Subject: Laser-guided platform pallet truck, 200 a year

We build automated transport systems for warehouses and factories, and need a laser-guided platform pallet truck to put into them. It moves pallets on its own. When a site is being set up, or something blocks the way, a driver takes over, either riding on it or walking beside it. We expect to take 200 a year.

It carries 2,000 kg, centred on a EUR pallet, and lifts 120 mm. The pallet is 800 x 1,200 mm and is entered from its short end, through openings 100 mm high and 227.5 mm wide on either side of a 145 mm middle block. Our pallet stands are built for forks 520 mm across the outside. Reckon with 200,000 full lifts. Speed is 6 km/h with a driver and 1.2 m/s alone. A driver may weigh 150 kg and pull on the handle with 400 N. If he lets go, the truck must stop.

It may be no wider than the pallet, and 2.4 m long when it drives itself. It must pass under 2.3 m doorways. Goods lifts limit it to 1,000 kg without its load. Loads stand up to 1.7 m high, pallet included, and must not hide the wall reflectors from the laser.

Our customers stock 24 V batteries in DIN 43535 B trays, 621 x 281 x 627 mm. One charge should last six hours. Most sites have no crane for changing them. Our fleet control reaches the truck by wireless LAN.

The halls are dry, with level concrete floors and people on foot, so ISO 3691-4 applies.

This is a middle-priced product: cost counts, but so does downtime. We assume you have what truck builders usually have: cutting, forming, welding, machining and painting in house, and suppliers for castings, forgings, plastics, rubber, hydraulics and electronics.

## Design

**What 2,000 kg on a pallet asks for**

Half the pallet's length puts its middle 600 mm from the fork heel, and the paddle that senses the pallet adds 30 mm. The forks must fit a 100 mm opening, so I set their top at 85 mm. They are 1,150 mm long, so they end 80 mm short of the pallet's far end.

Load, carriage and linkage weigh about 2,160 kg, or 21.2 kN. Truck and load weigh about 2,880 kg. At 2 % rolling resistance that takes 2,880 x 9.81 x 0.02 = 565 N.

**Layouts weighed**

| Choice | Taken | Rejected, and why |
|---|---|---|
| Carrying the load | Wheels in the fork tips | Forks without wheels: 2,000 kg x 0.6 m needs a 1,000 kg truck centred 1.2 m behind the heel, but 2.4 m leaves a body only 1.25 m long |
| Raising the tips | Push rods from the carriage | A cylinder in each fork: 37 kN at 130 bar needs a 60 mm bore, and there are 51 mm under the fork's top plate |
| What rises | Fork carriage only | Battery rising too: 300 kg more, so 24.1 kN instead of 21.2 |
| Drive | One steered wheel, two castors | Two driven wheels: a second traction motor and gearbox instead of a 300 W servo |
| Laser support | Tube arch | Central post: it stands in the rider's view, while the arch leaves about 480 mm free between its legs |
| Battery change | Out sideways | Upwards: needs a crane |

**Raising heel and tips alike**

One cylinder of 50 mm bore lifts the carriage. The whole load rises with the ram, so the ram carries all of it: 21.2 kN / 1,963 mm² = 108 bar. Friction brings this to about 23.2 kN, or 118 bar, and the relief valve opens at 130 bar, or 25.5 kN. At 50 mm/s the lift takes 23.2 kN x 0.05 = 1.2 kW from a 2 kW power pack.

As the carriage rises, rollers on a bell crank's 161 mm arm stay in slots under the battery floor. Its 42 mm arm pushes a rod, which swings a rocker in the fork. The rocker's arms are 36 and 140 mm, nearly the same ratio, so the tips rise with the heel.

- **Rod:** each fork's wheels carry about 9 kN, so the rod takes 9 x 140 / 34 = 37 kN. Its 45 x 25 mm bar buckles at about 200 kN over 775 mm.
- **Bushes:** 37 kN on two bushes of 20 x 20 mm is 46 MPa.
- **Load wheels:** 85 mm in diameter, as high as the fork, so they stand in windows in its top. Tandem bogies share the load. Raised, each wheel carries about 500 kg of its 900 kg rating.
- **Slots:** cut in separate bolted lugs of 450 HB steel. Shims above them level each fork and take up wear.

**Grip from one wheel**

The 230 mm wheel needs 565 N. Its rated 130 Nm gives 130 / 0.115 = 1,130 N. At 2,500 rpm and 18:1 it runs at 1.67 m/s.

Two springs press it down with 3.4 kN, and the drive unit adds about 1 kN of weight. A 12 mm plunger on the lift line adds up to 1.5 kN, so grip grows with load. The total stays below the 6.3 kN that this end of the empty truck weighs, so the castors keep the floor.

Turning the wheel on the spot takes about 0.6 x 5.9 kN x 75 mm / 4 = 66 Nm. The servo gives 145 Nm through its 40:1 gear and a 57:13 chain. A four-point slewing ring carries the unit.

**Seeing over the load and ahead of the feet**

A 1.7 m load, raised, reaches 1.8 m. The laser's window starts at 2.04 m. Three screws level the laser.

In front, a safety scanner looks through a 32 mm gap between the guard's two bands. Forks first, a photocell in each tip watches, and without a rider the truck is held to 0.3 m/s. The safety controller has its own contacts in the coil leads of main contactor, brake and lowering valve.

**Riding, walking and letting go**

The platform folds up for automatic running. A switch mat senses the rider.

The tiller drives only between 18° and 72° of tilt, and a torsion spring stands it up. The surplus is least near 32°: 6.5 Nm of spring against 5.1 Nm of weight.

Cast grips are bolted straight to a steel spar, so the plastic shells carry no pull. 400 N at the top of the grips puts 400 x 149 / 581 = 103 MPa in the spar, at its lower screw holes.

**Materials and processes at 200 a year**

| Pieces | Material | Process, and what it asks of the shape |
|---|---|---|
| Chassis, carriage, forks | S235, S355 | Laser-cut, bent, welded; aligned bores are reamed after welding |
| Guide channels | S355 mast profile | Sawn; a gap milled in the rear flange lets the carriage in |
| Bell cranks | Ductile iron | Sand cast, parted in the middle plane, 2° draft, bored in one set-up |
| Rockers | C45 | Investment cast: beam, horn and arms in one piece, with no seam at the horn's root |
| Push rods | S355 | Sawn bar with laser-cut eyes, reamed in a length jig |
| Shafts, pins | 42CrMo4, C45 | Turned; the highly loaded ones hardened and ground |
| Front and top covers | ABS | Thermoformed and routed, which needs only single-sided tools |
| Lid, doors | DC01, 2 mm | Laser-cut, bent or rolled |
| Grips | A356 | Sand cast, flats milled |
| Tiller shells | PA6-GF30 | Injection moulded: 3 mm walls, 2° draft, bosses moulded in |
| Mast | S235 tube, 32 x 2.5 | Bent, welded into sockets on two foot plates |

Motor, gearbox, brake, servo, slewing ring, hydraulics, wheels, castors, battery, scanner, laser and controllers are bought.

**Leads that cross moving joints**

Tiller leads run down the hollow stem, with a loop at each joint. Motor cables loop over the motor to take the steering's turn. Photocell leads run in a tube in each fork, then hang in a loop behind the carriage. Mast and fork leads pass the battery in a 28 mm duct.

**Assembly and service**

1. Weld and coat the frames; build the linkages into the forks.
2. With the chassis on trestles, roll the carriage in 90 mm low and raise it. Fit the crank rollers, then the cylinder from below.
3. Crane in the drive unit. Draw the spring bridge down with nuts on two tie rods.
4. Fit panel, motor, tiller, battery, mast, covers, guard and platform.

To change the battery, open the lid, pull the plug, take off the far door and its stop, slacken the clamps, and slide the battery out on acetal strips. At a friction of 0.2 this takes about 590 N, so the trolley should have a winch.

**Check against the brief**

| Target | Verdict |
|---|---|
| 2,000 kg | Ram, rods and wheels meet it; fork bending to be tested |
| 120 mm lift | Missed as drawn: the ram has 120 mm, but the up switch stops the pump at about 112 mm. The pump must run on for 0.3 s, which isn't in the model yet: the last 8 mm take 8 / 50 = 0.16 s, and the relief valve takes the rest |
| 200,000 full lifts | To be tested; the carriage cheek's seam is estimated at 184 MPa against 215 allowed |
| EUR pallet, 520 mm forks | Met: 15 mm free above, 7.5 mm beside the middle block |
| 6 km/h; 1.2 m/s alone | Met by gearing and rated torque, riding or alone; alone and forks first, it is held to 0.3 m/s. Missed with the driver on foot, where 0.3 m/s spares his feet: is that enough for you? |
| 150 kg driver | To be tested; at the platform's edge he loads the two hinge pins together with at least 1,470 x 342 / 23 = 22 kN, as the heels bear on the skirt only 23 mm below them |
| 400 N pull | Met: 103 MPa in the spar and 400 x 412 / 1,313 = 126 MPa in the stem at its upper bearing, both S355 |
| Stops when let go | Missed if the tiller spring breaks, and its fatigue safety is only 1.1; with the spring whole, to be tested, with worn grease and a weak spring |
| Width 800 mm | Met: 735 mm over screw heads |
| Length 2.4 m | Met: 2.11 m, and 2.29 m with the platform down |
| 2.3 m doorways | Met: 2.07 m |
| 1,000 kg | Met on the estimate of 880 kg; to be weighed |
| 1.7 m loads | Met: over 200 mm below the laser's window |
| Battery tray, no crane | Met: the bay is 285 mm long for the 281 mm tray, which slides out sideways onto a trolley with a winch |
| Six hours | To be tested; 80 % of 9 kWh allows 1.2 kW on average |
| Wireless LAN | Client fitted; to be tested with the fleet control |
| ISO 3691-4 | Missed forks first, where people can step in unseen; the rest to be tested |
| Middle price | Not shown: bought parts, tooling and labour must be costed at 200 a year |

Trade-offs, some of them still open:

- Only one wheel brakes. At a friction of 0.5, a full truck needs about 0.75 m from 1.2 m/s, and the scanner's fields must allow for it.
- The guidance must hold 7.5 mm at the pallet's middle block, which has to be measured before release; the tapered tips help only at entry.
- The platform folds down over the scanner, so its tread is 322 mm high.
- Lowered forks clear the floor by 13 mm at the rockers, and the chassis corners by 14 mm, so sills are out. That leaves your goods lifts open: what step and gap do their doors have? A higher step needs higher corners, and forks raised to cross it.
- Two shell moulds are a lot of tooling for 200 trucks a year.

**Unseen behind the forks, and a spring near its limit**

- Forks first, two narrow beams leave the space between and beside the forks unwatched. A safety-rated device must detect people over the full width of truck and load; which one sees past a pallet has to be worked out, and if none does, the pallet stands must be fenced off.
- The tiller spring has an estimated fatigue safety of only 1.1 for repeated full strokes. If it breaks, a tiller let go can stay in its drive zone, so it needs less stress at the same torque; the longer coil may widen arm and yoke.

The model below has neither of these yet. Both must be in place before release.

design.py (build123d, millimetres) builds the pieces and their assembly, and ends with product, the parts list, where each made piece names the folder of its shop programs. Part 1 of 5:

FILE: design.py
"""Laser-guided platform pallet truck: 2,000 kg, 24 V, 120 mm lift.

x runs from the platform to the fork tips and is 0 at the fork heel; the near side is -y.
"""
import functools
import math
from collections import defaultdict

from build123d import *


# ---- Chassis
HALF_WIDTH, PLATE, FRAME_BEND = 365, 8, 40
INNER = HALF_WIDTH - PLATE
NOSE, SKIRT_LOW, SKIRT_TOP, LOBE_LOW, SEAM_Y = -758, 32, 328, 14, 255
HEAD_FRONT, HEAD_TOP, COVER_EDGE_LOW = -505, 872, -568
BAY_FRONT, BAY_BACK, BAY_FLOOR, BULKHEAD, POST_TOP, CAP = -404, -119, 140, 10, 785, 10
BULK_FACE, WALL_BACK, BAY_UNDER = BAY_FRONT - BULKHEAD, BAY_BACK + PLATE, BAY_FLOOR - PLATE
GRILLE, GRILLE_PITCH, FAN_HOLES = (-462, 741), 13, 71.5
CHANNEL_W, CHANNEL_H, CHANNEL_WALL, CHANNEL_LOW = 90, 45, 9.5, 140  # calibrated mast profile with a 71 track
DECK_Z, DECK, DECK_Y = 165, 10, 180
CASTOR_X, CASTOR_Y, CASTOR_D, CASTOR_TRAIL, CASTOR_HOLES = -647, 254, 125, 35, 80
LOOM_Y, LOOM_Z, SIDE_LANE, MAST_LEAD_Z, CAP_HOLE, LEAD_HOLE, LOOM_HOLE, DUCT_D, DUCT_WALL = 95, 834, -327, 808, (-91, -104), 24, 36, 28, 1.5  # cable ways
# P-clips: the bundles that they grip, and the places of their screws
ONE_LEAD, SCANNER_LEAD, LIFT_LEADS, FRONT_LEADS, P_WALL, P_TAB, P_REACH = 4, 7, 9, 15, 2, 1.6, 9
CARRIAGE_CLIPS, CROSSING_CLIPS, WALL_CLIPS, SWITCH_CLIP = [(-52, 220), (-52, 400), (-85, 400)], [(60, 106), (-20, 106)], [(-112, 460), (-112, 700)], (-140, 700)
SKIRT_CLIP, DECK_CLIP = (-66, 172), (-712, -235)
LOOM_POST_Y, LOOM_POST_W, LOOM_POST_T, LOOM_POST_H, LOOM_POST_FOOT, LOOM_POST_SCREWS, LOOM_POST_CLIPS = 295, 40, 5, 445, 56, (-26, -46), [(-10, 265), (-10, 433)]

# ---- Covers. A row: height, front, half of the flat front, corner x and y, and the two radii
COVER_WALL, COVER_LOW, BELT, COVER_OVER = 4, 330, 750, 30
FOOT_ROW = (COVER_LOW, -756, 235, -744, 358, 250, 50)
BELT_ROW = (BELT, -722, 195, -640, 345, 120, 110)
LEAN = math.degrees(math.atan2(BELT_ROW[1] - FOOT_ROW[1], BELT - COVER_LOW))
TOP_DRAFT, TOP_EDGE, DESK_X, DESK_SLOPE, DESK_MID = 3, 42, -585, 15, 60
PLINTH_W, PLINTH_L, PLINTH_H, PLINTH_SLOPE = 300, 90, 3, 30
VENT_COUNT, VENT_Y, VENT_PITCH, VENT_TOP, VENT_LOW, VENT_RUN, VENT_W = 4, 20, 21, 712, 612, 105, 7
HANDHOLD_W, HANDHOLD_H, HANDHOLD_Z = 104, 26, 648
ARM_Y, FRONT_SCREW_Z, TOP_SCREW_X, ARM_SCREW_XS = 148, 712, -545, (-490, -462)
SIDE_SCREW, BUFFER_Y, BUFFER_Z = (-572, 443), 170, 560
STOP_X, STOP_Y, KEY_Y, DISPLAY_W, DISPLAY_H = -538, 280, 200, 250, 66
SHEET, LID_TOP, LID_LOW, LID_BACK, LID_BEND = 2, 884, 828, -75, 50
LUG_RISE, LID_LUG_Y, LID_OPEN, LID_GRIP_X, LID_GRIP_L, LID_GRIP_W = 12, 200, 94.5, -368, 110, 28
LID_X, LID_Z = WALL_BACK + LUG_RISE, LID_TOP - SHEET - LUG_RISE
CHEEK_SCREW_XS, CHEEK_SCREW_Z, DOOR_GAP = (-98, -56), 797, 1.5
DOOR_SCREW_Y, DOOR_SCREW_Z, DOOR_LIP, DOOR_TAB = 345, 770, 335, 18
BATTERY_L, BATTERY_W, BATTERY_H, CLAMP_Y = 281, 621, 627, 150  # DIN 43535 B tray
SLIDE_T, SLIDE_X, SLIDE_SCREW_YS, BATTERY_STOP_T, BATTERY_STOP_W, BATTERY_STOP_X = 6, 100, (-280, 0, 280), 15, 24, 70
BATTERY_TOP, BAY_MID, BATTERY_STOP_Y = BAY_FLOOR + SLIDE_T + BATTERY_H, (BAY_FRONT + BAY_BACK) / 2, BATTERY_W / 2 + 2 + BATTERY_STOP_W / 2

# ---- Forks, for a EUR pallet with 100 mm entry
FORK_L, FORK_W, FORK_Y, FORK_TOP, FORK_T, FORK_LOW, FORK_BULGE = 1150, 180, 170, 85, 6, 28, 13
TIP_X, TIP_R, TIP_DROOP, TIP_H, WINDOW_XS, WINDOW_W, FORK_HOLE_X, FORK_HOLE_Y = 1020, 62, 5, 30, (680, 990), 110, 655, 30
RIB_IN, RIB_T, RIB_END, TIE_L = 39, 15, 660, 60  # two ribs in each fork carry its moment into the crank lugs
CONDUIT_D, CONDUIT_WALL, CONDUIT_L, CONDUIT_Y = 12, 1.5, 1000, FORK_Y - 66
CONDUIT_Z, PHOTOCELL_Z = FORK_TOP - FORK_T - CONDUIT_D / 2, -FORK_T - TIP_H / 2
WHEEL_D, WHEEL_W, BOGIE_BASE, BOGIE_IN, BOGIE_T = 85, 75, 110, 40, 10
# ---- Lift linkage: crank and rocker have the same ratio, so heel and tips rise alike
LIFT, LONG_ARM, SHORT_ARM, SHORT_LEAN, CRANK_LONG, CRANK_SHORT, CRANK_LEAN = 120, 140, 36, 20, 161, 42, 21
ROCKER_X, ROCKER_Z, CRANK_X, CRANK_Z = 730, 33, -42, 88
ARM_RISE = WHEEL_D / 2 - ROCKER_Z
ARM_RUN, CRANK_RUN = (math.sqrt(arm**2 - ARM_RISE**2) for arm in (LONG_ARM, CRANK_LONG))
SWINGS = {rise: math.degrees(math.asin(ARM_RISE / LONG_ARM) + math.asin((rise - ARM_RISE) / LONG_ARM)) for rise in range(20, LIFT + 1, 20)}
HORN_EYE = (-SHORT_ARM * math.sin(math.radians(SHORT_LEAN)), SHORT_ARM * math.cos(math.radians(SHORT_LEAN)))
CRANK_EYE = (-CRANK_SHORT * math.sin(math.radians(CRANK_LEAN)), -CRANK_SHORT * math.cos(math.radians(CRANK_LEAN)))
ROD_FROM, ROD_TO = (CRANK_X + CRANK_EYE[0], CRANK_Z + CRANK_EYE[1]), (ROCKER_X + HORN_EYE[0], ROCKER_Z + HORN_EYE[1])
ROD_L, ROD_W, ROD_H, ROD_DROP, EYE_T, EYE_GAP, EYE_HALF = math.dist(ROD_FROM, ROD_TO), 45, 25, 6, 12, 60, 20.5
BOGIE_X, SLOT_X, SLOT_Z = ROCKER_X + ARM_RUN, CRANK_X - CRANK_RUN, CRANK_Z + ARM_RISE
SLOT_RUN = CRANK_RUN - math.sqrt(CRANK_LONG**2 - (LIFT - ARM_RISE) ** 2)
SHAFT, PIN, PLAY, BUSH_WALL, BUSH_L = 25, 20, 0.05, 1.5, 20  # ISO 3547 bushes, at 46 MPa under the rated load
SHAFT_SEAT, PIN_SEAT = SHAFT + 2 * BUSH_WALL, PIN + 2 * BUSH_WALL
ROCKER_IN, ROCKER_T, BEAM_R, BEAM_RUN, HORN_R, BLOCK_T, LUG_IN, LUG_T, CRANK_HUB, SLOT_BOSS = 52, 15, 18.5, 19, 16, 15, 38, 20, 36, 12.5
SLOT_D, SLOT_T, SLOT_EAR, SLOT_BOLT_X, SLOT_END, SLOT_SEAT_W = 40, 15, 17, 80, 90, 21
SLOT_SHIM = 4  # shims of 1 to 7 level each fork and take up wear: 1 more lifts the tip by 1
SLOT_MID, SLOT_IN, SLOT_TOP = round(SLOT_X + SLOT_RUN / 2), SLOT_BOSS + BUSH_WALL + 0.2, BAY_UNDER - SLOT_SHIM
UP_EARLY = 8  # the up switch stops the pump this far before the ram's stop
BACK_T, CARRIAGE_TOP, CARRIAGE_HALF, CHEEK_LOW, ROLLER_ZS, ROLLER_D = 12, 650, INNER - CHANNEL_H - 4, 60, (170, 590), 70.4
CHEEK_KNEE_Z, CHEEK_WAIST, CHEEK_WAIST_R, CHEEK_TOE = 150, (-27, 100), 50, 6
ENTRY_DROP, ENTRY_L = 90, 76  # the carriage enters this far below its travel, its upper rollers through a gap in the channels
BRACE_DEPTH, BRACE_T, SHIELD_GAP, SHIELD_SCREWS = 36, 10, 3, [(-8, y) for y in (-170, 0, 170)]
RAM_X, RAM_LOW, RAM_HIGH, RAM_FOOT, RAM_RIB_Y, RAM_BOLT_X, RAM_LUG_IN = -62, 134, 400, 15, 42, 22, 12
PADDLE_Z, PADDLE_SWING, PADDLE_HALF, PADDLE_SPRING_Z, PALLET_SWITCH = 235, 8, 76, 175, (-62, 120)

# ---- Drive unit
DRIVE_X, DRIVE_D, DRIVE_W, STUD_CIRCLE, GEAR_Y = -580, 230, 75, 95, -82
CASE_TOP, SPROCKET_T, SPACER_T, SPACER_R, RING_LOW, CARRIER_Z, CARRIER_T = 288, 6, 6, 106, 315, 345, 20
INNER_CIRCLE, OUTER_CIRCLE, MOTOR_Z, MOTOR_TOP, BRAKE_TOP = 195, 255, 347, 585, 635
CHAIN_PITCH, CHAIN_ROLLER, CHAIN_INNER, CHAIN_W, CHAIN_H, BIG_TEETH, SMALL_TEETH = 12.7, 8.51, 7.75, 17, 11.8, 57, 13  # ISO 606 08B-1
BIG_R, SMALL_R = (CHAIN_PITCH / 2 / math.sin(math.pi / teeth) for teeth in (BIG_TEETH, SMALL_TEETH))
SERVO_Y, SERVO_HOLES, SERVO_NOSE_D, SERVO_NOSE_Z, CENTRE_SWITCH_Y, CENTRE_SWITCH_Z = 216.5, 56, 46, 313, -149, 306
PILOT_D, PILOT_TOP = 170, 318  # the slewing ring's bore centres gear case and motor
GUIDE_X, GUIDE_Y, SLEEVE_LOW, SLEEVE_TOP, SLEEVE_D, SLEEVE_BORE, BOUNCE, BRIDGE_Z, PRESSER_X = -455, 140, 200, 500, 40, 22, 12, 520, -445
GUIDE_LOW, GUIDE_HOLE, GROUND_SPRING_D, CARRIER_TOP = SLEEVE_LOW - BOUNCE - 5, PIN + 0.3, 58, CARRIER_Z + CARRIER_T
BRIDGE_BOLTS = [(y, BRIDGE_Z + 44) for y in (-120, -40, 40, 120)]
TIE_ROD_Y, TIE_ROD_L, PRESSER_D, PRESSER_TURN = 85, 240, 12, -40
PACK_X, PACK_Y, PACK_Z, PACK_HOLES, PACK_FOOT, HORN = -484, -262, 378, 66, 10, (-570, -320)

# ---- Electrical panel: each unit's y, z, width, height, depth and number of studs
PANEL_T, PANEL_HALF, PANEL_LOW, PANEL_TOP, UNIT_FOOT = 8, 325, 588, 813, 4.5
PANEL_FACE, SIGNAL_LANE, POWER_LANE, TRUNK_Z = BULK_FACE - PANEL_T, -505, -526, 708
PANEL_BOLTS = [(y, z) for y in (-311, 311) for z in (602, 770)]
UNITS = {
    "traction": (205, 672, 150, 130, 65, 5), "steering": (215, 780, 130, 55, 45, 4), "main": (72, 655, 56, 70, 60, 2),
    "pump": (10, 655, 50, 70, 60, 2), "fuses": (-70, 650, 96, 70, 35, 5), "guidance": (-215, 655, 150, 90, 55, 0),
    "converter": (85, 765, 60, 60, 30, 2), "radio": (5, 745, 50, 40, 22, 0), "relay": (-92, 760, 96, 70, 70, 10),
}
BOARD_AT, BOARD_W, BOARD_H, BOARD_RISE = (-215, 765), 120, 80, 8
BOARD_HOLES = [(u * (BOARD_W / 2 - 5), v * (BOARD_H / 2 - 5)) for u in (-1, 1) for v in (-1, 1)]
BOARD_INPUTS = {name: (15 * k - 38, 31) for k, name in enumerate(("up", "down", "pallet", "platform", "centre"))}
BOARD_OUTPUTS = {name: (16 * k - 24, -31) for k, name in enumerate(("pump coil", "valve", "horn", "fan", "lamps"))}
BOARD_SOCKETS = {"supply": (-50, -12), "bus in": (52, 9), "bus out": (52, 0), **BOARD_INPUTS, **BOARD_OUTPUTS}
PLUG_X, PLUG_Y, PLUG_W, PLUG_T, PLUG_HALF, PLUG_PITCH, POSTS, POST_DEEP, FUSE_H = -362, -30, 70, 33, 90.5, 34.9, [(-29, -250), (105, -250)], 18, 30
HOSE_Z, HOSE_EYE_X, MOTOR_EYE = 88, -260, (-575, 745)

# ---- Platform, guard and scanner
HINGE_X, HINGE_Z, STEP_HALF, STEP_NARROW, STEP_L, STEP_R = -795, 295, 260, 243, 342, 49
STEP_T, RIM_T, RIM_FRONT, RIM_BACK, NOTCH_HALF, NOTCH_TOP, RIB_LOW = 4, 6, -23, 19, 92, 78, -26
SHIM, HINGE_CHEEK_T = 2, 10  # shims of 1 to 3 take up the scatter of the weldments
GUARD_HALF = STEP_HALF + 2
HINGE_CHEEK_Y = GUARD_HALF + SHIM
STRUT_Y, STRUT_EYE, STRUT_FOOT, STRUT_STROKE = 191, (-20, -54), (-520, 215), 78
STEP_LEAN = 2.5
ON_STEP = Pos(HINGE_X, 0, HINGE_Z) * Rot(0, -STEP_LEAN, 0)
STRUT_HEAD = tuple((ON_STEP * Pos(STRUT_EYE[0], 0, STRUT_EYE[1])).position)[::2]
STRUT_L = math.dist(STRUT_HEAD, STRUT_FOOT)
STEP_SWITCH, STOW_SWITCH, STOW_FLAG_T, STEP_LUG_Y = (-170, HINGE_Z), (-215, HINGE_Z), 12, 228
MAT_T, TREAD_HALF, TREAD_ZS, TREAD_LEAD_Y = 3, 200, (100, 250), 178
GUARD_ZS, GUARD_H, GUARD_T, GUARD_BOLT_X, GUARD_TIE_X, GUARD_HOLE_TURN = (30, 102), 40, 10, -788, -815, 25
GUARD_PATH = [(NOSE - 2, -GUARD_HALF), (-852, -GUARD_HALF, 80), (-1022, 0, 330), (-852, GUARD_HALF, 80), (NOSE - 2, GUARD_HALF)]
SCAN_X, SCAN_HALF, SCAN_LOW, SCAN_TOP, SCAN_BACK = -848, 77, 42, 202, -778
SCAN_SCREWS, SCAN_BOLTS, SCAN_LEAD_Z, SCAN_PLUG_Z = [(-792, z) for z in (55, 135, 180)], [(-50, 228), (50, 228)], 224, 150
BRACKET_T, BRACKET_HALF = 4, SCAN_HALF + 0.25
WELL_FRONT, WELL_HALF, WELL_R, GUARD_DRAIN = -926, 90, 76, (-780, 180)

# ---- Tiller; the head is measured from the tilt pin
TILLER_X, TILT_Z, COLUMN_D, COLUMN_LOW, COLUMN_TOP = -488, 975, 72, 790, 923
BEARING_D, BEARING_W, SENSOR_R, SENSOR_TURN, TILLER_TURN, LUG_TURN, TURN_STOP_T = 52, 15, 31, 40, 90, 12, 6
YOKE_Z, YOKE_HALF, YOKE_IN, YOKE_T, ARM_HALF, ARM_T, ARM_L = 930, 42, 27, 10, 25, 4, 190
SHELL, SHELL_DRAFT, SPLIT_X, POD_FRONT, POD_HALF, PAD_Z, WING_HALF = 3, 2, -20, -58, 46, 372, 18
SHELL_ROUND, SHUT_OFF, CORE_REACH, CORE_PROUD = SHELL / 2, 4, 8, 1  # inside corners; lean of the faces on which cavity and core shut; the core's plugs
NECK_ROWS = [(55, -40, 35, 38), (105, -38, 35, 36), (155, -38, 36, 37), (205, -49, 40, 43), (255, POD_FRONT, 42, POD_HALF)]
GRIP_D, GRIP_Y, GRIP_Z, GRIP_END, THUMB_W, THUMB_GAP = 28, 213, 353, (166, 240), 24, 1.5
GRIP_KNEE, GRIP_START = (GRIP_Y, 282), POD_HALF + THUMB_GAP + THUMB_W + 0.5
LEG_D, LEG_BEND, LEG_FLATS, LEG_END, LEG_SEAT = 22, (112, 219), 16, 10, 42  # the grip's two ends inside the head
TOP_LEG_SCREWS, LOW_LEG_SCREWS = [(y, GRIP_Z) for y in (18, 32)], [(24, LEG_BEND[1] + dz) for dz in (-15, 15)]
SHELL_SCREWS = [(s * y, z) for y, z in ((26, 310), (85, 240), (62, 196)) for s in (-1, 1)]
SPAR_X, SPAR_T, SPAR_LOW, SPAR_TOP, SPAR_HALF, SPAR_WAIST, SPAR_SCREW_Z = SPLIT_X + LEG_FLATS / 2, 8, 97, 365, 39, 17, 320
THUMB_TURN, PAD_STROKE, PAD_HOLE = 30, 4, 12
ARM_SCREW_ZS, KEYPAD_Z = (85, 165), 294
TAIL_Z, TAIL_SLOT_L, TAIL_SLOT_W = KEYPAD_Z + 12, 26, 5  # passes the keypad's tail with its 8-way housing, 20.3 x 2.5
GATE_Z, GATE_POCKET, GATE_DEEP, GATE_HOLE = KEYPAD_Z - 20, 10, 1, 4.5  # the front shell's sprue ends in a pocket under the keypad, and is drilled out
HEAD_BOARD_X, HEAD_BOARD_Z, HEAD_BOARD_W, HEAD_BOARD_H = -45, 273, 60, 54
HEAD_BOARD_HOLES = [(u * (HEAD_BOARD_W / 2 - 5), v * (HEAD_BOARD_H / 2 - 5)) for u in (-1, 1) for v in (-1, 1)]
HEAD_SOCKETS = {"bus": (0, -21), "near": (-25, 4), "far": (25, 4), "keys": (0, 22)}

# ---- Mast
MAST_X, MAST_Y, MAST_D, MAST_WALL, MAST_BEND, SOCKET_D, SOCKET_WALL = -45, 258, 32, 2.5, 70, 44, 5.8
KNEE_Z, CROWN_Z, MAST_SLOPE, SOCKET_TOP, MAST_LOW, FOOT_T, FOOT_HOLES = 1552, 1894, 25, 1020, 900, 10, 42
CROWN_Y = MAST_Y - (CROWN_Z - KNEE_Z) * math.tan(math.radians(MAST_SLOPE))
LASER_X, SEAT_D, SEAT_T, LEVEL_Z, LEVEL_CIRCLE, LASER_D, LASER_TOP = -163, 180, 6, 1914, 160, 141, 2029
LAMP_Z, LAMP_HOLES, LAMP_HALF, LAMP_SLEEVE_D, LAMP_SLEEVE_WALL = 1478, 40, 49, 36, 1.8

SIDES = (-1, 1)
CUT, KEEP = Mode.SUBTRACT, Mode.INTERSECT
WAYS = {"x": (Plane.YZ, (1, 0, 0)), "y": (Plane.XZ, (0, 1, 0)), "z": (Plane.XY, (0, 0, 1))}


# ======== Sketches and features
def track(corners, closed):
    """Lines and arcs through corners (u, v) or (u, v, radius)."""
    points, marks = [Vector(*c[:2]) for c in corners], []
    for k, (corner, point) in enumerate(zip(corners, points)):
        if len(corner) < 3:
            marks.append((point, None, point))
            continue
        back, ahead = (points[k - 1] - point).normalized(), (points[(k + 1) % len(points)] - point).normalized()
        half = math.acos(back.dot(ahead)) / 2
        reach, crest = corner[2] / math.tan(half), corner[2] / math.sin(half) - corner[2]
        marks.append((point + back * reach, point + (back + ahead).normalized() * crest, point + ahead * reach))
    edges = []
    for k, (start, crest, end) in enumerate(marks):
        if crest is not None:
            edges.append(Edge.make_three_point_arc(start, crest, end))
        following = marks[(k + 1) % len(marks)][0]
        if (closed or k < len(marks) - 1) and (following - end).length > 1e-5:
            edges.append(Edge.make_line(end, following))
    return Wire(edges)


def figure(*corners):
    return Face(track(corners, True))


def oblong(u0, u1, v0, v1, radius=0):
    return figure(*[(u, v, radius)[: 3 if radius else 2] for u, v in ((u0, v0), (u1, v0), (u1, v1), (u0, v1))])


def discs(diameter, *centres):
    return [Pos(*c) * Face(Wire.make_circle(diameter / 2)) for c in centres or [(0, 0)]]


def slot(start, end, width):
    turn = math.degrees(math.atan2(end[1] - start[1], end[0] - start[0]))
    return Pos(*start) * Rot(0, 0, turn) * oblong(-width / 2, math.dist(start, end) + width / 2, -width / 2, width / 2, width / 2)


def hull(*circles):
    """The outline stretched round circles (u, v, radius), counter-clockwise."""
    normals = [math.atan2(b[1] - a[1], b[0] - a[0]) - math.acos((a[2] - b[2]) / math.dist(a[:2], b[:2])) for a, b in zip(circles, circles[1:] + circles[:1])]
    rim = lambda c, turn: (c[0] + c[2] * math.cos(turn), c[1] + c[2] * math.sin(turn))
    edges = []
    for k, circle in enumerate(circles):
        before, after = normals[k - 1], normals[k]
        edges.append(Edge.make_three_point_arc(rim(circle, before), rim(circle, before + (after - before) % math.tau / 2), rim(circle, after)))
        edges.append(Edge.make_line(rim(circle, after), rim(circles[(k + 1) % len(circles)], after)))
    return Face(Wire(edges))


def beside(path, gap, inner_radii=False, side=0):
    """The path moved to its left by gap. With inner_radii, its radii are those inside a sheet that is `side` thick."""
    points, moved = [Vector(*c[:2]) for c in path], []
    for k, corner in enumerate(path):
        into = (points[max(k, 1)] - points[max(k, 1) - 1]).normalized()
        out = (points[k + 1] - points[k]).normalized() if k < len(path) - 1 else into
        shift = Vector(-into.Y - out.Y, into.X + out.X) * (gap / (1 + into.dot(out)))
        left_turn = into.cross(out).Z > 0
        radius = [r + ((side if inner_radii else 0) - gap if left_turn else gap) for r in corner[2:]]
        moved.append((points[k].X + shift.X, points[k].Y + shift.Y, *radius))
    return moved


def strip(path, thickness):
    """The section of a sheet that lies to the left of the path; radii are inside radii."""
    return figure(*beside(path, 0, True, thickness), *reversed(beside(path, thickness, True, thickness)))


def mirrored(half):
    """A half outline with its mirror image across u = 0."""
    return [*half, *[(-c[0], *c[1:]) for c in reversed(half)]]


def circle_of(diameter, count, first=0):
    return [polar(diameter / 2, first + 360 * k / count) for k in range(count)]


def polar(radius, degrees):
    return (radius * math.cos(math.radians(degrees)), radius * math.sin(math.radians(degrees)))


def slab(axis, sketch, start, end, mode=Mode.ADD, at=Location()):
    """Extrudes a sketch in the other two coordinates along the axis."""
    plane, way = WAYS[axis]
    faces = [at * Pos(Vector(way) * start) * plane.location * face for face in (sketch if isinstance(sketch, list) else [sketch])]
    extrude(faces, amount=end - start, dir=(at * Pos(way)).position - at.position, mode=mode)


def holes(axis, diameter, centres, start, end, at=Location()):
    slab(axis, discs(diameter, *centres), start, end, CUT, at)


def turned(*profile, mode=Mode.ADD, at=Location()):
    """Revolves a profile of (radius, z) about z."""
    revolve(at * Plane.XZ.location * figure(*profile), Axis.Z.located(at), mode=mode)


def flange(start, end, up, thickness, radius, height):
    """A flange bent toward `up` from the edge start to end, which runs clockwise seen from there."""
    along = Vector(end) - Vector(start)
    out = Vector(up).cross(along).normalized()
    section = strip([(0, -thickness), (radius + thickness, -thickness, radius), (radius + thickness, height)], thickness)
    extrude(Plane(start, x_dir=out, z_dir=out.cross(Vector(up))) * section, amount=along.length, dir=along.normalized())


def aim(point, way, across=None):
    """A place whose z points along way."""
    return Plane(point, x_dir=across, z_dir=way).location


# ======== The list of pieces
PIECES = {}
FRAME_PAINT, ORANGE, GREY, BLACK = "#1f2220 paint", "#ee6a1e paint", "#34363c paint", "#1b1c1b plastic"
S235, S355, C45, ALLOY = "mild steel S235", "structural steel S355", "steel C45", "alloy steel 42CrMo4"


def listed(entry):
    def note(make):
        make = functools.cache(make)
        make.piece = make.__name__[5:].replace("_", " ").capitalize()
        PIECES[make.piece] = make.entry = entry if "bought" in entry else {"folder": make.__name__[5:], **entry}
        return make
    return note


def made(material, finish=FRAME_PAINT, **more):
    return listed({"material": material, "finish": finish, **more})


def bought(name, grams, finish="zinc steel", material="steel", **more):
    return listed({"bought": name, "grams": grams, "finish": finish, "material": material, **more})


COARSE = {3: 0.5, 4: 0.7, 5: 0.8, 6: 1, 8: 1.25, 10: 1.5, 12: 1.75}


def thread(diameter, start, end, male=False, pitch=None):
    return {"male": male, "d": diameter, "pitch": pitch or COARSE[diameter], "from": list(start), "to": list(end)}


def tapped(diameter, centres, top, bottom):
    return [thread(diameter, (*c, top), (*c, bottom)) for c in centres]


# ======== Chassis
def side_plate(side):
    outer, head_edge = FRAME_BEND + PLATE, HEAD_FRONT - 3
    grille = [(GRILLE[0] + GRILLE_PITCH * (column - 2 + row % 2 / 2), GRILLE[1] + 11 * (row - 3.5)) for row in range(8) for column in range(5 - row % 2)]
    fan_screws = [(GRILLE[0] + s * FAN_HOLES / 2, GRILLE[1] - s * FAN_HOLES / 2) for s in SIDES]
    with BuildPart() as plate:
        slab("y", figure((NOSE + outer, LOBE_LOW), (NOSE + outer + 8, LOBE_LOW), (NOSE + outer + 34, SKIRT_LOW), (-390, SKIRT_LOW), (0, 60), (0, POST_TOP),
                         (BAY_BACK, POST_TOP), (BAY_BACK, BAY_FLOOR), (BAY_FRONT, BAY_FLOOR), (BAY_FRONT, HEAD_TOP - outer), (HEAD_FRONT, HEAD_TOP - outer),
                         (HEAD_FRONT, BELT), (COVER_EDGE_LOW, SKIRT_TOP, 34), (NOSE + outer, SKIRT_TOP)), -HALF_WIDTH, -INNER)
        flange((NOSE + outer, -INNER, SKIRT_TOP), (NOSE + outer, -INNER, LOBE_LOW), (0, 1, 0), PLATE, FRAME_BEND, INNER - SEAM_Y)
        flange((BAY_FRONT, -INNER, HEAD_TOP - outer), (HEAD_FRONT, -INNER, HEAD_TOP - outer), (0, 1, 0), PLATE, FRAME_BEND, INNER - SEAM_Y)
        lobe_y = outer + 8 - HALF_WIDTH  # the lobe under the corner stops the truck from tipping
        slab("x", figure((lobe_y, LOBE_LOW), (lobe_y + 26, SKIRT_LOW), (-SEAM_Y, SKIRT_LOW), (-SEAM_Y, LOBE_LOW)), NOSE, NOSE + PLATE, CUT)
        holes("y", 7, grille, -HALF_WIDTH, -INNER)
        holes("y", 14, [(-459, 112)], -HALF_WIDTH, -INNER)
        if side < 0:
            holes("y", 4, fan_screws, -HALF_WIDTH, -INNER)
        else:
            mirror(about=Plane.XZ, mode=Mode.REPLACE)
    return plate.part


@made(S235)
def make_near_side_plate():
    return side_plate(-1)


@made(S235)
def make_far_side_plate():
    return side_plate(1)


@made(S235)
def make_front_plate():
    with BuildPart() as plate:
        slab("x", oblong(-SEAM_Y, SEAM_Y, SKIRT_LOW, SKIRT_TOP), 0, PLATE)
        slab("x", oblong(STRUT_Y - 20, STRUT_Y + 19, 212, 308, 6), 0, PLATE, CUT)  # way for the platform's lever
        holes("x", 8, SCAN_BOLTS, 0, PLATE)
        holes("x", 12, [STEP_SWITCH, STOW_SWITCH], 0, PLATE)
        holes("x", 5, [SKIRT_CLIP], 0, PLATE)
        holes("x", LEAD_HOLE, [(0, SCAN_LEAD_Z)], 0, PLATE)
    return plate.part


@made(S235)
def make_head_plate():
    with BuildPart() as plate:
        slab("z", oblong(HEAD_FRONT, BAY_FRONT, -SEAM_Y, SEAM_Y), -PLATE, 0)
        slab("z", discs(COLUMN_D + 24, (TILLER_X, 0)), -PLATE, 0)
        holes("z", COLUMN_D + 0.4, [(TILLER_X, 0)], -PLATE, 0)
        holes("z", 6.6, [(x, s * ARM_Y) for x in ARM_SCREW_XS for s in SIDES], -PLATE, 0)
    return plate.part


DOOR_SCREWS = [(s * DOOR_SCREW_Y, DOOR_SCREW_Z) for s in SIDES]
PACK_BOLTS = [(PACK_Y + s * PACK_HOLES, PACK_Z) for s in SIDES]
PLUG_SCREWS = [(PLUG_X + s * PLUG_PITCH / 2, PLUG_Y - 45) for s in SIDES]
CLAMP_BOLTS = [(s * CLAMP_Y, BATTERY_TOP + 28) for s in SIDES]
FAR_DUCT, DUCT_VENT = (-SIDE_LANE, LID_LOW + DUCT_D / 2), 12  # above the door, so that the battery slides out under it with its plug
SLIDE_SCREWS = [(BAY_MID + s * SLIDE_X, y) for s in SIDES for y in SLIDE_SCREW_YS]
BATTERY_STOP_BOLTS = [(BAY_MID + k * BATTERY_STOP_X, s * BATTERY_STOP_Y) for s in SIDES for k in SIDES]
SLOT_BOLTS = [(SLOT_MID + u * SLOT_BOLT_X, s * FORK_Y + k * (SLOT_IN + SLOT_T / 2)) for s in SIDES for k in SIDES for u in SIDES]
SLOT_SEATS = [sorted(s * FORK_Y + k * y for y in (SLOT_IN, SLOT_IN + SLOT_SEAT_W)) for s in SIDES for k in SIDES]


@made(S235)
def make_bulkhead():
    with BuildPart() as plate:
        slab("x", figure(*mirrored([(INNER, BAY_UNDER), (INNER, HEAD_TOP - PLATE, FRAME_BEND + 1)])), 0, BULKHEAD)
        holes("x", 10, BRIDGE_BOLTS + PACK_BOLTS, 0, BULKHEAD)
        holes("x", 8, PANEL_BOLTS, 0, BULKHEAD)
        holes("x", 6, DOOR_SCREWS, 0, BULKHEAD)
        holes("x", LOOM_HOLE, [(LOOM_Y, LOOM_Z)], 0, BULKHEAD)
        holes("x", LEAD_HOLE, [(SIDE_LANE, MAST_LEAD_Z)], 0, BULKHEAD)
        holes("x", DUCT_VENT, [FAR_DUCT], 0, BULKHEAD)
    return plate.part


@made(S235)
def make_battery_floor():
    half = (BAY_BACK - BAY_FRONT) / 2
    notches = [oblong(BAY_MID + k * (half - DOOR_GAP - SHEET - 0.5), BAY_MID + k * half, s * (DOOR_LIP - 0.5), s * (DOOR_LIP + DOOR_TAB + 0.5)) for s in SIDES for k in SIDES]
    with BuildPart() as plate:
        slab("z", oblong(BAY_FRONT, BAY_BACK, -INNER, INNER), -PLATE, 0)
        slab("z", [oblong(BAY_BACK, SLOT_MID + SLOT_END, *ys) for ys in SLOT_SEATS], -PLATE, 0)  # the slot lugs' seats run on under the rear wall
        slab("z", notches, -PLATE, 0, CUT)  # for the doors' tabs
        holes("z", 20, [(BAY_MID, s * 60) for s in SIDES], -PLATE, 0)  # drains
        holes("z", 5, SLIDE_SCREWS, -PLATE, 0)
        holes("z", 8, BATTERY_STOP_BOLTS + SLOT_BOLTS, -PLATE, 0)
    return plate.part


@made(S235, "zinc steel")
def make_battery_stop():  # unbolted to draw the battery out sideways
    with BuildPart() as bar:
        slab("z", oblong(-100, 100, -BATTERY_STOP_W / 2, BATTERY_STOP_W / 2, 3), 0, BATTERY_STOP_T)
        holes("z", 9, [(s * BATTERY_STOP_X, 0) for s in SIDES], 0, BATTERY_STOP_T)
    return bar.part


@made("acetal (POM)", "#e4e2d8 plastic")
def make_slide_strip():  # the battery slides on two of these
    with BuildPart() as bar:
        slab("z", oblong(-20, 20, -BATTERY_W / 2, BATTERY_W / 2, 8), -SLIDE_T, 0)
        for y in SLIDE_SCREW_YS:
            turned((0, 0), (6.1, 0), (2.75, -3.35), (2.75, -SLIDE_T), (0, -SLIDE_T), mode=CUT, at=Pos(0, y))
    return bar.part


@made(S235)
def make_loom_duct():  # one on each side props the rear post against the bulkhead; the near one takes the mast's and the forks' leads past the battery
    return coil(DUCT_D, DUCT_WALL, BAY_BACK - BAY_FRONT)


@made(S235)
def make_rear_wall():
    with BuildPart() as plate:
        slab("x", figure(*mirrored([(INNER, BAY_UNDER), (INNER, LID_TOP - 4, LID_BEND + 2)])), 0, PLATE)
        holes("x", 6, DOOR_SCREWS, 0, PLATE)
        slab("x", [oblong(low - 0.3, high + 0.3, BAY_UNDER, BAY_FLOOR) for low, high in SLOT_SEATS], 0, PLATE, CUT)
        holes("x", 8, CLAMP_BOLTS, 0, PLATE)
        holes("x", 5, [*WALL_CLIPS, SWITCH_CLIP], 0, PLATE)
        holes("x", LEAD_HOLE, [(SIDE_LANE, MAST_LEAD_Z)], 0, PLATE)
    return plate.part


MAST_BOLTS = [(MAST_X, s * MAST_Y + k * FOOT_HOLES) for s in SIDES for k in SIDES]


@made(S235)
def make_post_cap():
    with BuildPart() as plate:
        slab("z", oblong(WALL_BACK, 0, -INNER, INNER), -CAP, 0)
        holes("z", 10, MAST_BOLTS, -CAP, 0)
        holes("z", 6, SHIELD_SCREWS, -CAP, 0)
        holes("z", LEAD_HOLE, [CAP_HOLE], -CAP, 0)
        holes("z", 20, [(RAM_X, 0)], -CAP, 0)  # way to the ram's screw
    return plate.part


@made("steel DC01")
def make_carriage_shield():  # shuts the gap that the rising carriage would close on a hand
    outside = SHIELD_GAP + SHEET
    with BuildPart() as shield:
        slab("y", strip([(outside, CARRIAGE_TOP - 20), (outside, POST_TOP + SHEET, SHEET), (-15, POST_TOP + SHEET)], SHEET), -CARRIAGE_HALF - 10, CARRIAGE_HALF + 10)
        holes("z", 6.6, SHIELD_SCREWS, POST_TOP, POST_TOP + SHEET)
    return shield.part


@made(S235)
def make_cable_eye():
    with BuildPart() as eye:
        slab("y", figure((-26, -26, 26), (26, -26, 26), (26, BAY_UNDER - HOSE_Z), (-26, BAY_UNDER - HOSE_Z)), 0, 6)
        holes("y", LOOM_HOLE, [(0, 0)], 0, 6)
    return eye.part


def guide_channel(side):
    """The gap in its rear flange lies below the upper roller's travel."""
    entry = ROLLER_ZS[1] - ENTRY_DROP
    with BuildPart() as channel:
        slab("z", oblong(-CHANNEL_W / 2, CHANNEL_W / 2, 0, CHANNEL_H), CHANNEL_LOW, POST_TOP - CAP)
        slab("z", oblong(CHANNEL_WALL - CHANNEL_W / 2, CHANNEL_W / 2 - CHANNEL_WALL, CHANNEL_WALL, CHANNEL_H), CHANNEL_LOW, POST_TOP - CAP, CUT)
        slab("z", oblong(0, -side * CHANNEL_W / 2, CHANNEL_WALL, CHANNEL_H), entry - ENTRY_L / 2, entry + ENTRY_L / 2, CUT)
    return channel.part


@made(S355)
def make_guide_channel():
    return guide_channel(-1)


@made(S355)
def make_far_guide_channel():
    return guide_channel(1)


CASTOR_BOLTS = [(u * CASTOR_HOLES / 2, v * CASTOR_HOLES / 2) for u in SIDES for v in SIDES]


@made(S235)
def make_castor_deck():
    with BuildPart() as plate:
        slab("z", figure((NOSE + PLATE, DECK_Y), (BULK_FACE, DECK_Y), (BULK_FACE, INNER), (NOSE + PLATE, INNER, FRAME_BEND + 1)), -DECK / 2, DECK / 2)
        holes("z", 11, [(CASTOR_X + u, CASTOR_Y + v) for u, v in CASTOR_BOLTS], -DECK / 2, DECK / 2)
        holes("z", 6, [(HORN[0], -HORN[1]), *[(CASTOR_X, LOOM_POST_Y + y) for y in LOOM_POST_SCREWS]], -DECK / 2, DECK / 2)
        holes("z", 5, [(DECK_CLIP[0], -DECK_CLIP[1])], -DECK / 2, DECK / 2)
    return plate.part


@made(S235, "zinc steel")
def make_loom_post():  # takes the leads up past the steering gear
    with BuildPart() as post:
        slab("x", strip([(-LOOM_POST_FOOT, 0), (0, 0, LOOM_POST_T), (0, LOOM_POST_H)], LOOM_POST_T), -LOOM_POST_W / 2, LOOM_POST_W / 2)
        holes("z", 6.6, [(0, y) for y in LOOM_POST_SCREWS], 0, LOOM_POST_T)
        holes("y", 5, LOOM_POST_CLIPS, -LOOM_POST_T, 0)
    return post.part


@made(S235)
def make_guide_lug():
    with BuildPart() as lug:
        slab("z", figure((BULK_FACE - GUIDE_X, -30), (BULK_FACE - GUIDE_X, 30), (-28, 28, 25), (-28, -28, 25)), -LUG_T, 0)
        holes("z", GUIDE_HOLE, [(0, 0)], -LUG_T, 0)
    return lug.part


def lock_hole(y, low, high, x=0, diameter=6):
    """The upright hole for the spring pin that locks a shaft."""
    holes("z", diameter, [(x, y)], low, high)


RAM_BOLTS = [(k * RAM_BOLT_X, s * RAM_RIB_Y) for s in SIDES for k in SIDES]


def ram_rib_blank():
    wall = WALL_BACK - RAM_X
    with BuildPart() as rib:
        slab("y", figure((wall, 0), (RAM_BOLT_X + 12, 0), (RAM_BOLT_X + 12, 60, 30), (wall + 18, 336), (wall, 336)), -LUG_T / 2, LUG_T / 2)
    return rib.part


@made(S355)
def make_ram_rib():  # the cylinder's foot is bolted under two of these
    with BuildPart() as rib:
        add(ram_rib_blank())
        for s in SIDES:
            turned((0, 0), (5, 0), (5, 27), (4.25, 27), (4.25, 30), (0, 32.5), mode=CUT, at=Pos(s * RAM_BOLT_X, 0))
    return rib.part


SLOT_REACH = round(SLOT_RUN / 2) + 4


def slot_lug_blank(stock):
    """With `stock` on its seat and round its track."""
    top, body = SLOT_TOP - SLOT_Z, SLOT_REACH + SLOT_D / 2 + 14
    with BuildPart() as lug:
        slab("y", figure(*mirrored([(SLOT_END, top + stock), (SLOT_END, top - SLOT_EAR), (body, top - SLOT_EAR, 8), (body, -36, 25)])), -SLOT_T / 2, SLOT_T / 2)
        slab("y", slot((-SLOT_REACH, 0), (SLOT_REACH, 0), SLOT_D + 0.3 - 2 * stock), -SLOT_T, SLOT_T, CUT)
    return lug.part


@made("wear steel 450 HB", "blackened steel")
def make_slot_lug():
    """Its roller presses it up against the floor with 4.5 kN; two screws keep it in place."""
    with BuildPart() as lug:
        add(slot_lug_blank(0))
        holes("z", 9, [(s * SLOT_BOLT_X, 0) for s in SIDES], 0, SLOT_TOP - SLOT_Z)
    return lug.part


@made(S235, "zinc steel")
def make_slot_shim():  # slides out sideways once the lug's screws are slack
    with BuildPart() as shim:
        slab("z", oblong(-SLOT_END, SLOT_END, -SLOT_T / 2, SLOT_SEAT_W - SLOT_T / 2), 0, SLOT_SHIM)
        slab("z", [slot((s * SLOT_BOLT_X, -SLOT_T), (s * SLOT_BOLT_X, 0), 9) for s in SIDES], 0, SLOT_SHIM, CUT)
    return shim.part


@made(S235)
def make_pivot_lug():
    with BuildPart() as lug:
        slab("y", figure((-LUG_RISE, -9), (9, -9, 9), (9, 9, 9), (-LUG_RISE, 9)), -4, 4)
        holes("y", 8.3, [(0, 0)], -4, 4)
    return lug.part


@made(S235)
def make_switch_lug():
    with BuildPart() as lug:
        slab("y", figure((-31, -15), (15, -15, 8), (15, 15, 8), (-31, 15)), -3, 3)
        holes("y", 12, [(0, 0)], -3, 3)
    return lug.part


@made(S235)
def make_strut_lug():
    foot = DECK_Z + DECK - STRUT_FOOT[1]
    with BuildPart() as lug:
        slab("y", figure((-25, foot), (25, foot), (10, 12, 10), (-10, 12, 10)), -4, 4)
        holes("y", 6, [(0, 0)], -4, 4)
    return lug.part


@made(S235)
def make_cover_tab():
    with BuildPart() as tab:
        slab("y", figure((-9, -12, 8), (50, -12), (50, 12), (-9, 12, 8)), -3, 3)
        holes("y", 6, [(0, 0)], -3, 3)
    return tab.part


@made(S235)
def make_hinge_cover_tab():
    with BuildPart() as tab:
        slab("y", oblong(CHEEK_SCREW_XS[0] - 10, CHEEK_SCREW_XS[1] + 10, POST_TOP, CHEEK_SCREW_Z + 9), -3, 3)
        holes("y", 5, [(x, CHEEK_SCREW_Z) for x in CHEEK_SCREW_XS], -3, 3)
    return tab.part


GUARD_BOLTS = [(GUARD_BOLT_X, z + GUARD_H / 2) for z in GUARD_ZS]


@made(S235, GREY)
def make_hinge_cheek():
    with BuildPart() as cheek:
        slab("y", figure((NOSE, SKIRT_LOW), (NOSE, HINGE_Z + 26), (HINGE_X - 24, HINGE_Z + 26, 20), (HINGE_X - 24, HINGE_Z - 40, 30),
                         (HINGE_X - 12, HINGE_Z - 70, 30), (HINGE_X - 12, SKIRT_LOW, 3)), -HINGE_CHEEK_T / 2, HINGE_CHEEK_T / 2)
        holes("y", PIN_SEAT, [(HINGE_X, HINGE_Z)], -HINGE_CHEEK_T, HINGE_CHEEK_T)
        holes("y", 11, GUARD_BOLTS, -HINGE_CHEEK_T, HINGE_CHEEK_T)
    return cheek.part


# ======== Fork carriage
@made(S355)
def make_carriage_plate():
    notch = [(FORK_Y - LUG_IN, FORK_LOW), (FORK_Y - LUG_IN, 76, 8), (FORK_Y + LUG_IN, 76, 8), (FORK_Y + LUG_IN, FORK_LOW)]
    with BuildPart() as plate:
        slab("x", figure(*mirrored([*notch, (FORK_Y + FORK_W / 2 + 10, FORK_LOW), (CARRIAGE_HALF, 45), (CARRIAGE_HALF, CARRIAGE_TOP, 5)])), -BACK_T, 0)
        slab("x", [oblong(s * FORK_Y - CRANK_PAD - 4, s * FORK_Y + CRANK_PAD + 4, 60, CRANK_Z, 6) for s in SIDES], -BACK_T, 0, CUT)  # the cranks swing in here
        holes("x", 12, [PALLET_SWITCH], -BACK_T, 0)
        holes("x", 5, [(0, PADDLE_SPRING_Z), *CARRIAGE_CLIPS, *CROSSING_CLIPS], -BACK_T, 0)
        holes("x", 10, [(s * CONDUIT_Y, CONDUIT_Z) for s in SIDES], -BACK_T, 0)
    return plate.part

@made(S355)
def make_carriage_cheek():  # runs out on the plate in a tapered toe, which clears the line on which the crank lugs are reamed
    with BuildPart() as cheek:
        slab("y", figure((-BACK_T, CHEEK_LOW), (-BACK_T, CARRIAGE_TOP - BRACE_T), (2 - CHANNEL_W, CARRIAGE_TOP - BRACE_T, 8), (2 - CHANNEL_W, CHEEK_KNEE_Z, 30),
                         (*CHEEK_WAIST, CHEEK_WAIST_R), (-BACK_T - CHEEK_TOE, CHEEK_LOW)), -LUG_T / 2, LUG_T / 2)
        holes("y", SHAFT, [(-CHANNEL_W / 2, z) for z in ROLLER_ZS], -LUG_T, LUG_T)
    return cheek.part


@made(S355)
def make_crank_lug():
    """Runs up the whole back of the carriage as a rib."""
    back, low, top = -BACK_T - CRANK_X, FORK_LOW - CRANK_Z, CARRIAGE_TOP - BRACE_T - CRANK_Z
    with BuildPart() as lug:
        slab("y", figure((back, low), (8, low, 8), (-30, -24, 25), (-30, 30, 30), (back - BRACE_DEPTH, 70, 30), (back - BRACE_DEPTH, top), (back, top)), -LUG_T / 2, LUG_T / 2)
        holes("y", SHAFT, [(0, 0)], -LUG_T, LUG_T)
    return lug.part


@made(S355)
def make_carriage_brace():
    """Ties the ribs to the cheeks; its middle is cut back to pass the ram's ribs."""
    back, half = -BACK_T - BRACE_DEPTH, CARRIAGE_HALF - LUG_T
    side = [(-BACK_T, half), (back, half), (back, 100, 20), (-BACK_T - 18, 60, 20)]
    with BuildPart() as brace:
        slab("z", figure(*side, *[(c[0], -c[1], *c[2:]) for c in reversed(side)]), -BRACE_T, 0)
    return brace.part


@made(S355)
def make_ram_lug():  # backs the ram cap
    back, top = -BACK_T - RAM_X, CARRIAGE_TOP - BRACE_T - RAM_HIGH - LUG_T
    with BuildPart() as lug:
        slab("y", figure((back, 0), (back, top), (back - 12, top), (-24, 20, 20), (-24, 0)), -BLOCK_T / 2, BLOCK_T / 2)
    return lug.part


@made(S355)
def make_ram_cap():
    half = RAM_LUG_IN + BLOCK_T
    with BuildPart() as cap:
        slab("z", figure((-BACK_T - RAM_X, -half), (-BACK_T - RAM_X, half), (-28, half, 5), (-28, -half, 5)), 0, LUG_T)
        holes("z", 13, [(0, 0)], 0, LUG_T)
    return cap.part


@made(S355)
def make_fork_rib():
    with BuildPart() as rib:
        slab("y", oblong(0, RIB_END, FORK_LOW, FORK_TOP - FORK_T), -RIB_T / 2, RIB_T / 2)
    return rib.part


TIE_T = FORK_W / 2 - FORK_T - BLOCK_T - RIB_IN - RIB_T


@made(S355)
def make_fork_tie():  # joins a rib's end to the pivot block
    with BuildPart() as tie:
        slab("y", oblong(RIB_END - TIE_L, RIB_END - 8, FORK_LOW + 6, FORK_LOW + 30), -TIE_T / 2, TIE_T / 2)
    return tie.part


def fork_blank():
    half, bend = FORK_W / 2, 8
    with BuildPart() as fork:
        slab("x", strip([(half, 0), (half, FORK_TOP, bend), (-half, FORK_TOP, bend), (-half, 0)], FORK_T), 0, TIP_X)
        slab("y", figure((0, FORK_LOW), (590, FORK_LOW, 200), (ROCKER_X - 45, FORK_BULGE, 200), (ROCKER_X + 75, FORK_BULGE, 200), (TIP_X - 2, FORK_TOP - FORK_T - TIP_H - 4),
                         (TIP_X, FORK_TOP - FORK_T - bend), (TIP_X, FORK_TOP), (0, FORK_TOP)), -half, half, KEEP)
        slab("z", oblong(*WINDOW_XS, -WINDOW_W / 2, WINDOW_W / 2, 20), FORK_TOP - FORK_T, FORK_TOP, CUT)
        holes("z", 12, [(FORK_HOLE_X, s * FORK_HOLE_Y) for s in SIDES], FORK_TOP - FORK_T, FORK_TOP)
        holes("y", SHAFT + 1, [(ROCKER_X, ROCKER_Z)], -half, half)
    return fork.part


@made(S355)
def make_fork():
    with BuildPart() as fork:
        add(fork_blank())
        holes("z", 7, [(ROCKER_X, BLOCK_Y)], FORK_TOP - 2 * FORK_T, FORK_TOP)  # for the punch that drives out the rocker shaft's lock pin
    return fork.part


@made(S235)
def make_fork_conduit():
    return coil(CONDUIT_D, CONDUIT_WALL, CONDUIT_L)


def tip_path(start):
    """The nose of a fork: two tapers that end in one arc."""
    half, centre = FORK_W / 2, FORK_L - TIP_X - TIP_R
    taper = math.atan2(half, centre) - math.asin(TIP_R / math.hypot(half, centre))
    return [(start, start * math.tan(taper) - half), (half / math.tan(taper), 0, TIP_R), (start, half - start * math.tan(taper))]


@made(S235)
def make_fork_tip():
    with BuildPart() as tip:
        slab("z", figure(*tip_path(0)), -FORK_T, 0)
    return tip.part


TIP_NOSE = FORK_L - TIP_X


def tip_band_blank():
    start, (x, y, radius), end = tip_path(2.5)
    with BuildPart() as band:
        slab("z", strip([start, (x, y, radius - FORK_T), end], FORK_T), -FORK_T - TIP_H, -FORK_T)
    return band.part


@made(S235)
def make_tip_band():
    """Butts on the fork's sides, and so carries the tip's moment into them."""
    with BuildPart() as band:
        add(tip_band_blank())
        holes("x", 12, [(0, PHOTOCELL_Z)], TIP_NOSE - 2 * FORK_T, TIP_NOSE)
    return band.part


@made(S355)
def make_pivot_block():
    with BuildPart() as block:
        front, low = RIB_END - TIE_L - 10 - ROCKER_X, FORK_BULGE - ROCKER_Z
        slab("y", figure((front, FORK_LOW - ROCKER_Z, 5), (-45, low, 50), (40, low, 5), (40, 28, 5), (front, 28, 5)), -BLOCK_T / 2, BLOCK_T / 2)
        holes("y", SHAFT, [(0, 0)], -BLOCK_T, BLOCK_T)
        lock_hole(0, FORK_BULGE - ROCKER_Z, 28)
    return block.part


@made("steel DC01", "zinc steel")
def make_pallet_paddle():
    tail = 24 * math.tan(math.radians(PADDLE_SWING)) - LUG_RISE / math.cos(math.radians(PADDLE_SWING))
    with BuildPart() as paddle:
        slab("z", strip([(-LUG_RISE, -PADDLE_HALF), (18, -PADDLE_HALF, 3), (18, PADDLE_HALF, 3), (-LUG_RISE, PADDLE_HALF)], 3), -140, 24)
        slab("y", figure((-LUG_RISE, -140), (18, -140), (18, 24), (tail, 24), (-10, 0), (-LUG_RISE, -40)), -PADDLE_HALF, PADDLE_HALF, KEEP)
        holes("y", 8.3, [(0, 0)], -PADDLE_HALF, PADDLE_HALF)
    return paddle.part


PADDLE_SPRING_L = LUG_RISE + 15 / math.cos(math.radians(PADDLE_SWING)) + (PADDLE_Z - PADDLE_SPRING_Z - 6) * math.tan(math.radians(PADDLE_SWING))


def coil(outside, wire, length):
    with BuildPart() as spring:
        turned((outside / 2 - wire, 0), (outside / 2, 0), (outside / 2, length), (outside / 2 - wire, length))
    return spring.part


@made("spring steel", "blackened steel")
def make_paddle_spring():
    return coil(12, 1.2, PADDLE_SPRING_L)


# ======== Lift linkage
CRANK_WEB, CRANK_PAD, CRANK_DRAFT = 10.5, 18, 2
CRANK_OUTLINE = [(26, 26, 25), (-12, 26, 25), (-74, -6, 40), (-112, -8, 15), (-148, 31, 15), (-182, 31, 20), (-182, -4, 20), (-112, -50, 60), (-5, -59, 18), (26, -5, 20)]
CRANK_BOSSES = [((0, 0), 23, CRANK_HUB), (CRANK_EYE, 16.5, EYE_HALF), ((-CRANK_RUN, ARM_RISE), 17, SLOT_BOSS)]


def crank_casting(stock):
    """Parted in its middle plane; the bosses stand `stock` higher."""
    with BuildPart() as casting:
        extrude(figure(*CRANK_OUTLINE), amount=CRANK_WEB, dir=(0, 0, 1), taper=CRANK_DRAFT)
        pad = hull(*[(*centre, radius + 1) for centre, radius, _ in CRANK_BOSSES[:2]])
        extrude(Pos(0, 0, CRANK_WEB) * pad, amount=CRANK_PAD - CRANK_WEB, dir=(0, 0, 1), taper=CRANK_DRAFT)
        for centre, radius, height in CRANK_BOSSES:
            top = radius - (height + stock - CRANK_WEB) * math.tan(math.radians(CRANK_DRAFT))
            turned((0, CRANK_WEB), (radius, CRANK_WEB), (top, height + stock), (0, height + stock), at=Pos(*centre))
        mirror(about=Plane.XY)
    return casting.part


@made("ductile iron")
def make_bell_crank():
    with BuildPart() as crank:
        add(crank_casting(0))
        for (centre, _, height), bore in zip(CRANK_BOSSES, (SHAFT_SEAT, PIN_SEAT, PIN)):
            holes("z", bore, [centre], -height, height)
    return crank.part


@made(S355)
def make_rod_bar():  # its eyes are welded on and then reamed in one length jig
    with BuildPart() as bar:
        slab("x", oblong(-ROD_W / 2, ROD_W / 2, -ROD_H / 2, ROD_H / 2), EYE_GAP, ROD_L - EYE_GAP)
    return bar.part


@made(S355)
def make_rod_eye():
    top, low = ROD_H / 2 - ROD_DROP, -ROD_H / 2 - ROD_DROP
    with BuildPart() as eye:
        slab("y", figure((-15, -15, 15), (5, -15, 15), (21, -3.5, 20), (42, low, 20), (EYE_GAP + 70, low), (EYE_GAP + 70, top), (EYE_GAP, top, 20), (2, 15, 15), (-15, 15, 15)), -EYE_T / 2, EYE_T / 2)
        holes("y", PIN, [(0, 0)], -EYE_T, EYE_T)
        lock_hole(0, -15, 15, diameter=4)
    return eye.part


ROCKER_HALF, ROCKER_LOW = ROCKER_IN + ROCKER_T, -20
ROCKER_GATE = (-14, BEAM_RUN + 12)  # the pad under the horn, where the gate is cut off


def rocker_casting():
    """Beam, horn and both arms in one piece."""
    with BuildPart() as casting:
        slab("y", slot((0, 0), (BEAM_RUN, 0), 2 * BEAM_R), -ROCKER_IN, ROCKER_IN)
        slab("y", hull((*HORN_EYE, HORN_R), (0, 0, BEAM_R), (BEAM_RUN, 0, BEAM_R)), -EYE_HALF, EYE_HALF)
        slab("y", oblong(*ROCKER_GATE, ROCKER_LOW, 0), -EYE_HALF, EYE_HALF)
        for s in SIDES:
            slab("y", hull((0, 0, -ROCKER_LOW), (BEAM_RUN, 0, -ROCKER_LOW), (ARM_RUN, ARM_RISE, 19), (35, 8, 24)), s * ROCKER_IN, s * ROCKER_HALF)
    return casting.part


@made(C45)
def make_rocker():
    with BuildPart() as rocker:
        add(rocker_casting())
        for centre, bore in (((0, 0), SHAFT_SEAT), (HORN_EYE, PIN_SEAT), ((ARM_RUN, ARM_RISE), PIN)):
            holes("y", bore, [centre], -ROCKER_HALF, ROCKER_HALF)
        lock_hole(ROCKER_ARM_Y, ROCKER_LOW, 40, ARM_RUN, 4)
    return rocker.part


BOGIE_AXLES = [(s * BOGIE_BASE / 2, 0) for s in SIDES]


def bogie_blank():
    with BuildPart() as plate:
        slab("z", hull((*BOGIE_AXLES[0], 20), (0, -1, 24), (*BOGIE_AXLES[1], 20), (0, 1, 24)), -BOGIE_T, 0)
    return plate.part


@made(S355, "zinc steel")
def make_bogie_plate():
    with BuildPart() as plate:
        add(bogie_blank())
        holes("z", PIN_SEAT, [(0, 0)], -BOGIE_T, 0)
        holes("z", PIN, BOGIE_AXLES, -BOGIE_T, 0)
        holes("y", 4, [(u, -BOGIE_T / 2) for u, _ in BOGIE_AXLES], -25, 25)  # for the axles' lock pins
    return plate.part


@made(C45, "blackened steel")
def make_wheel_axle():
    return shaft(PIN, BOGIE_IN + BOGIE_T, [s * (BOGIE_IN + BOGIE_T / 2) for s in SIDES], 4, play=0.02)


CLIP_T, CLIP_GROOVE = 1.2, 1.3
CLIP_ROOT = {PIN: 19, SHAFT: 23.9, 8: 7.6}  # DIN 471 grooves


def groove(diameter, start, width=CLIP_GROOVE):
    turned((CLIP_ROOT[diameter] / 2, start), (diameter, start), (diameter, start + width), (CLIP_ROOT[diameter] / 2, start + width), mode=CUT)


def shaft(diameter, half, locks=(), lock_d=6, grooves=(), width=CLIP_GROOVE, play=PLAY):
    radius, lead = (diameter - play) / 2, 1 if diameter > 10 else 0.5
    with BuildPart() as pin:
        turned((0, -half), (radius - lead, -half), (radius, lead - half), (radius, half - lead), (radius - lead, half), (0, half))
        for lock in locks:
            holes("x", lock_d, [(0, lock)], -diameter, diameter)
        for start in grooves:
            groove(diameter, start, width)
    return pin.part


BLOCK_Y, LUG_Y, RAM_LUG_Y = FORK_W / 2 - FORK_T - BLOCK_T / 2, LUG_IN + LUG_T / 2, RAM_LUG_IN + BLOCK_T / 2
ROD_EYE_Y, ROCKER_ARM_Y = (ROD_W + EYE_T) / 2, ROCKER_IN + ROCKER_T / 2
SLOT_CLIP = SLOT_IN + SLOT_T + 0.2


@made(ALLOY, "blackened steel")
def make_rocker_shaft():
    return shaft(SHAFT, FORK_W / 2, [BLOCK_Y])


CRANK_CLIP = LUG_IN + LUG_T + 0.3


@made(ALLOY, "blackened steel")
def make_crank_shaft():
    return shaft(SHAFT, CRANK_CLIP + 5, grooves=(CRANK_CLIP, -CRANK_CLIP - CLIP_GROOVE))


@made(ALLOY, "blackened steel")
def make_rod_pin():
    return shaft(PIN, ROD_W / 2 + EYE_T + 1, [ROD_EYE_Y], 4)


@made(C45, "blackened steel")
def make_bogie_shaft():
    return shaft(PIN, ROCKER_HALF, [ROCKER_ARM_Y], 4)


@made(C45, "blackened steel")
def make_slot_pin():
    return shaft(PIN, SLOT_CLIP + 5, grooves=(SLOT_CLIP, -SLOT_CLIP - CLIP_GROOVE))


@made(C45, "blackened steel")
def make_paddle_pin():
    return shaft(8, PADDLE_HALF + 4, grooves=(PADDLE_HALF + 0.2, -PADDLE_HALF - 1.15), width=0.95, play=0)


STUB_COLLAR, ROLLER_W, THRUST_D, THRUST_W = 10, 23, 16, 12
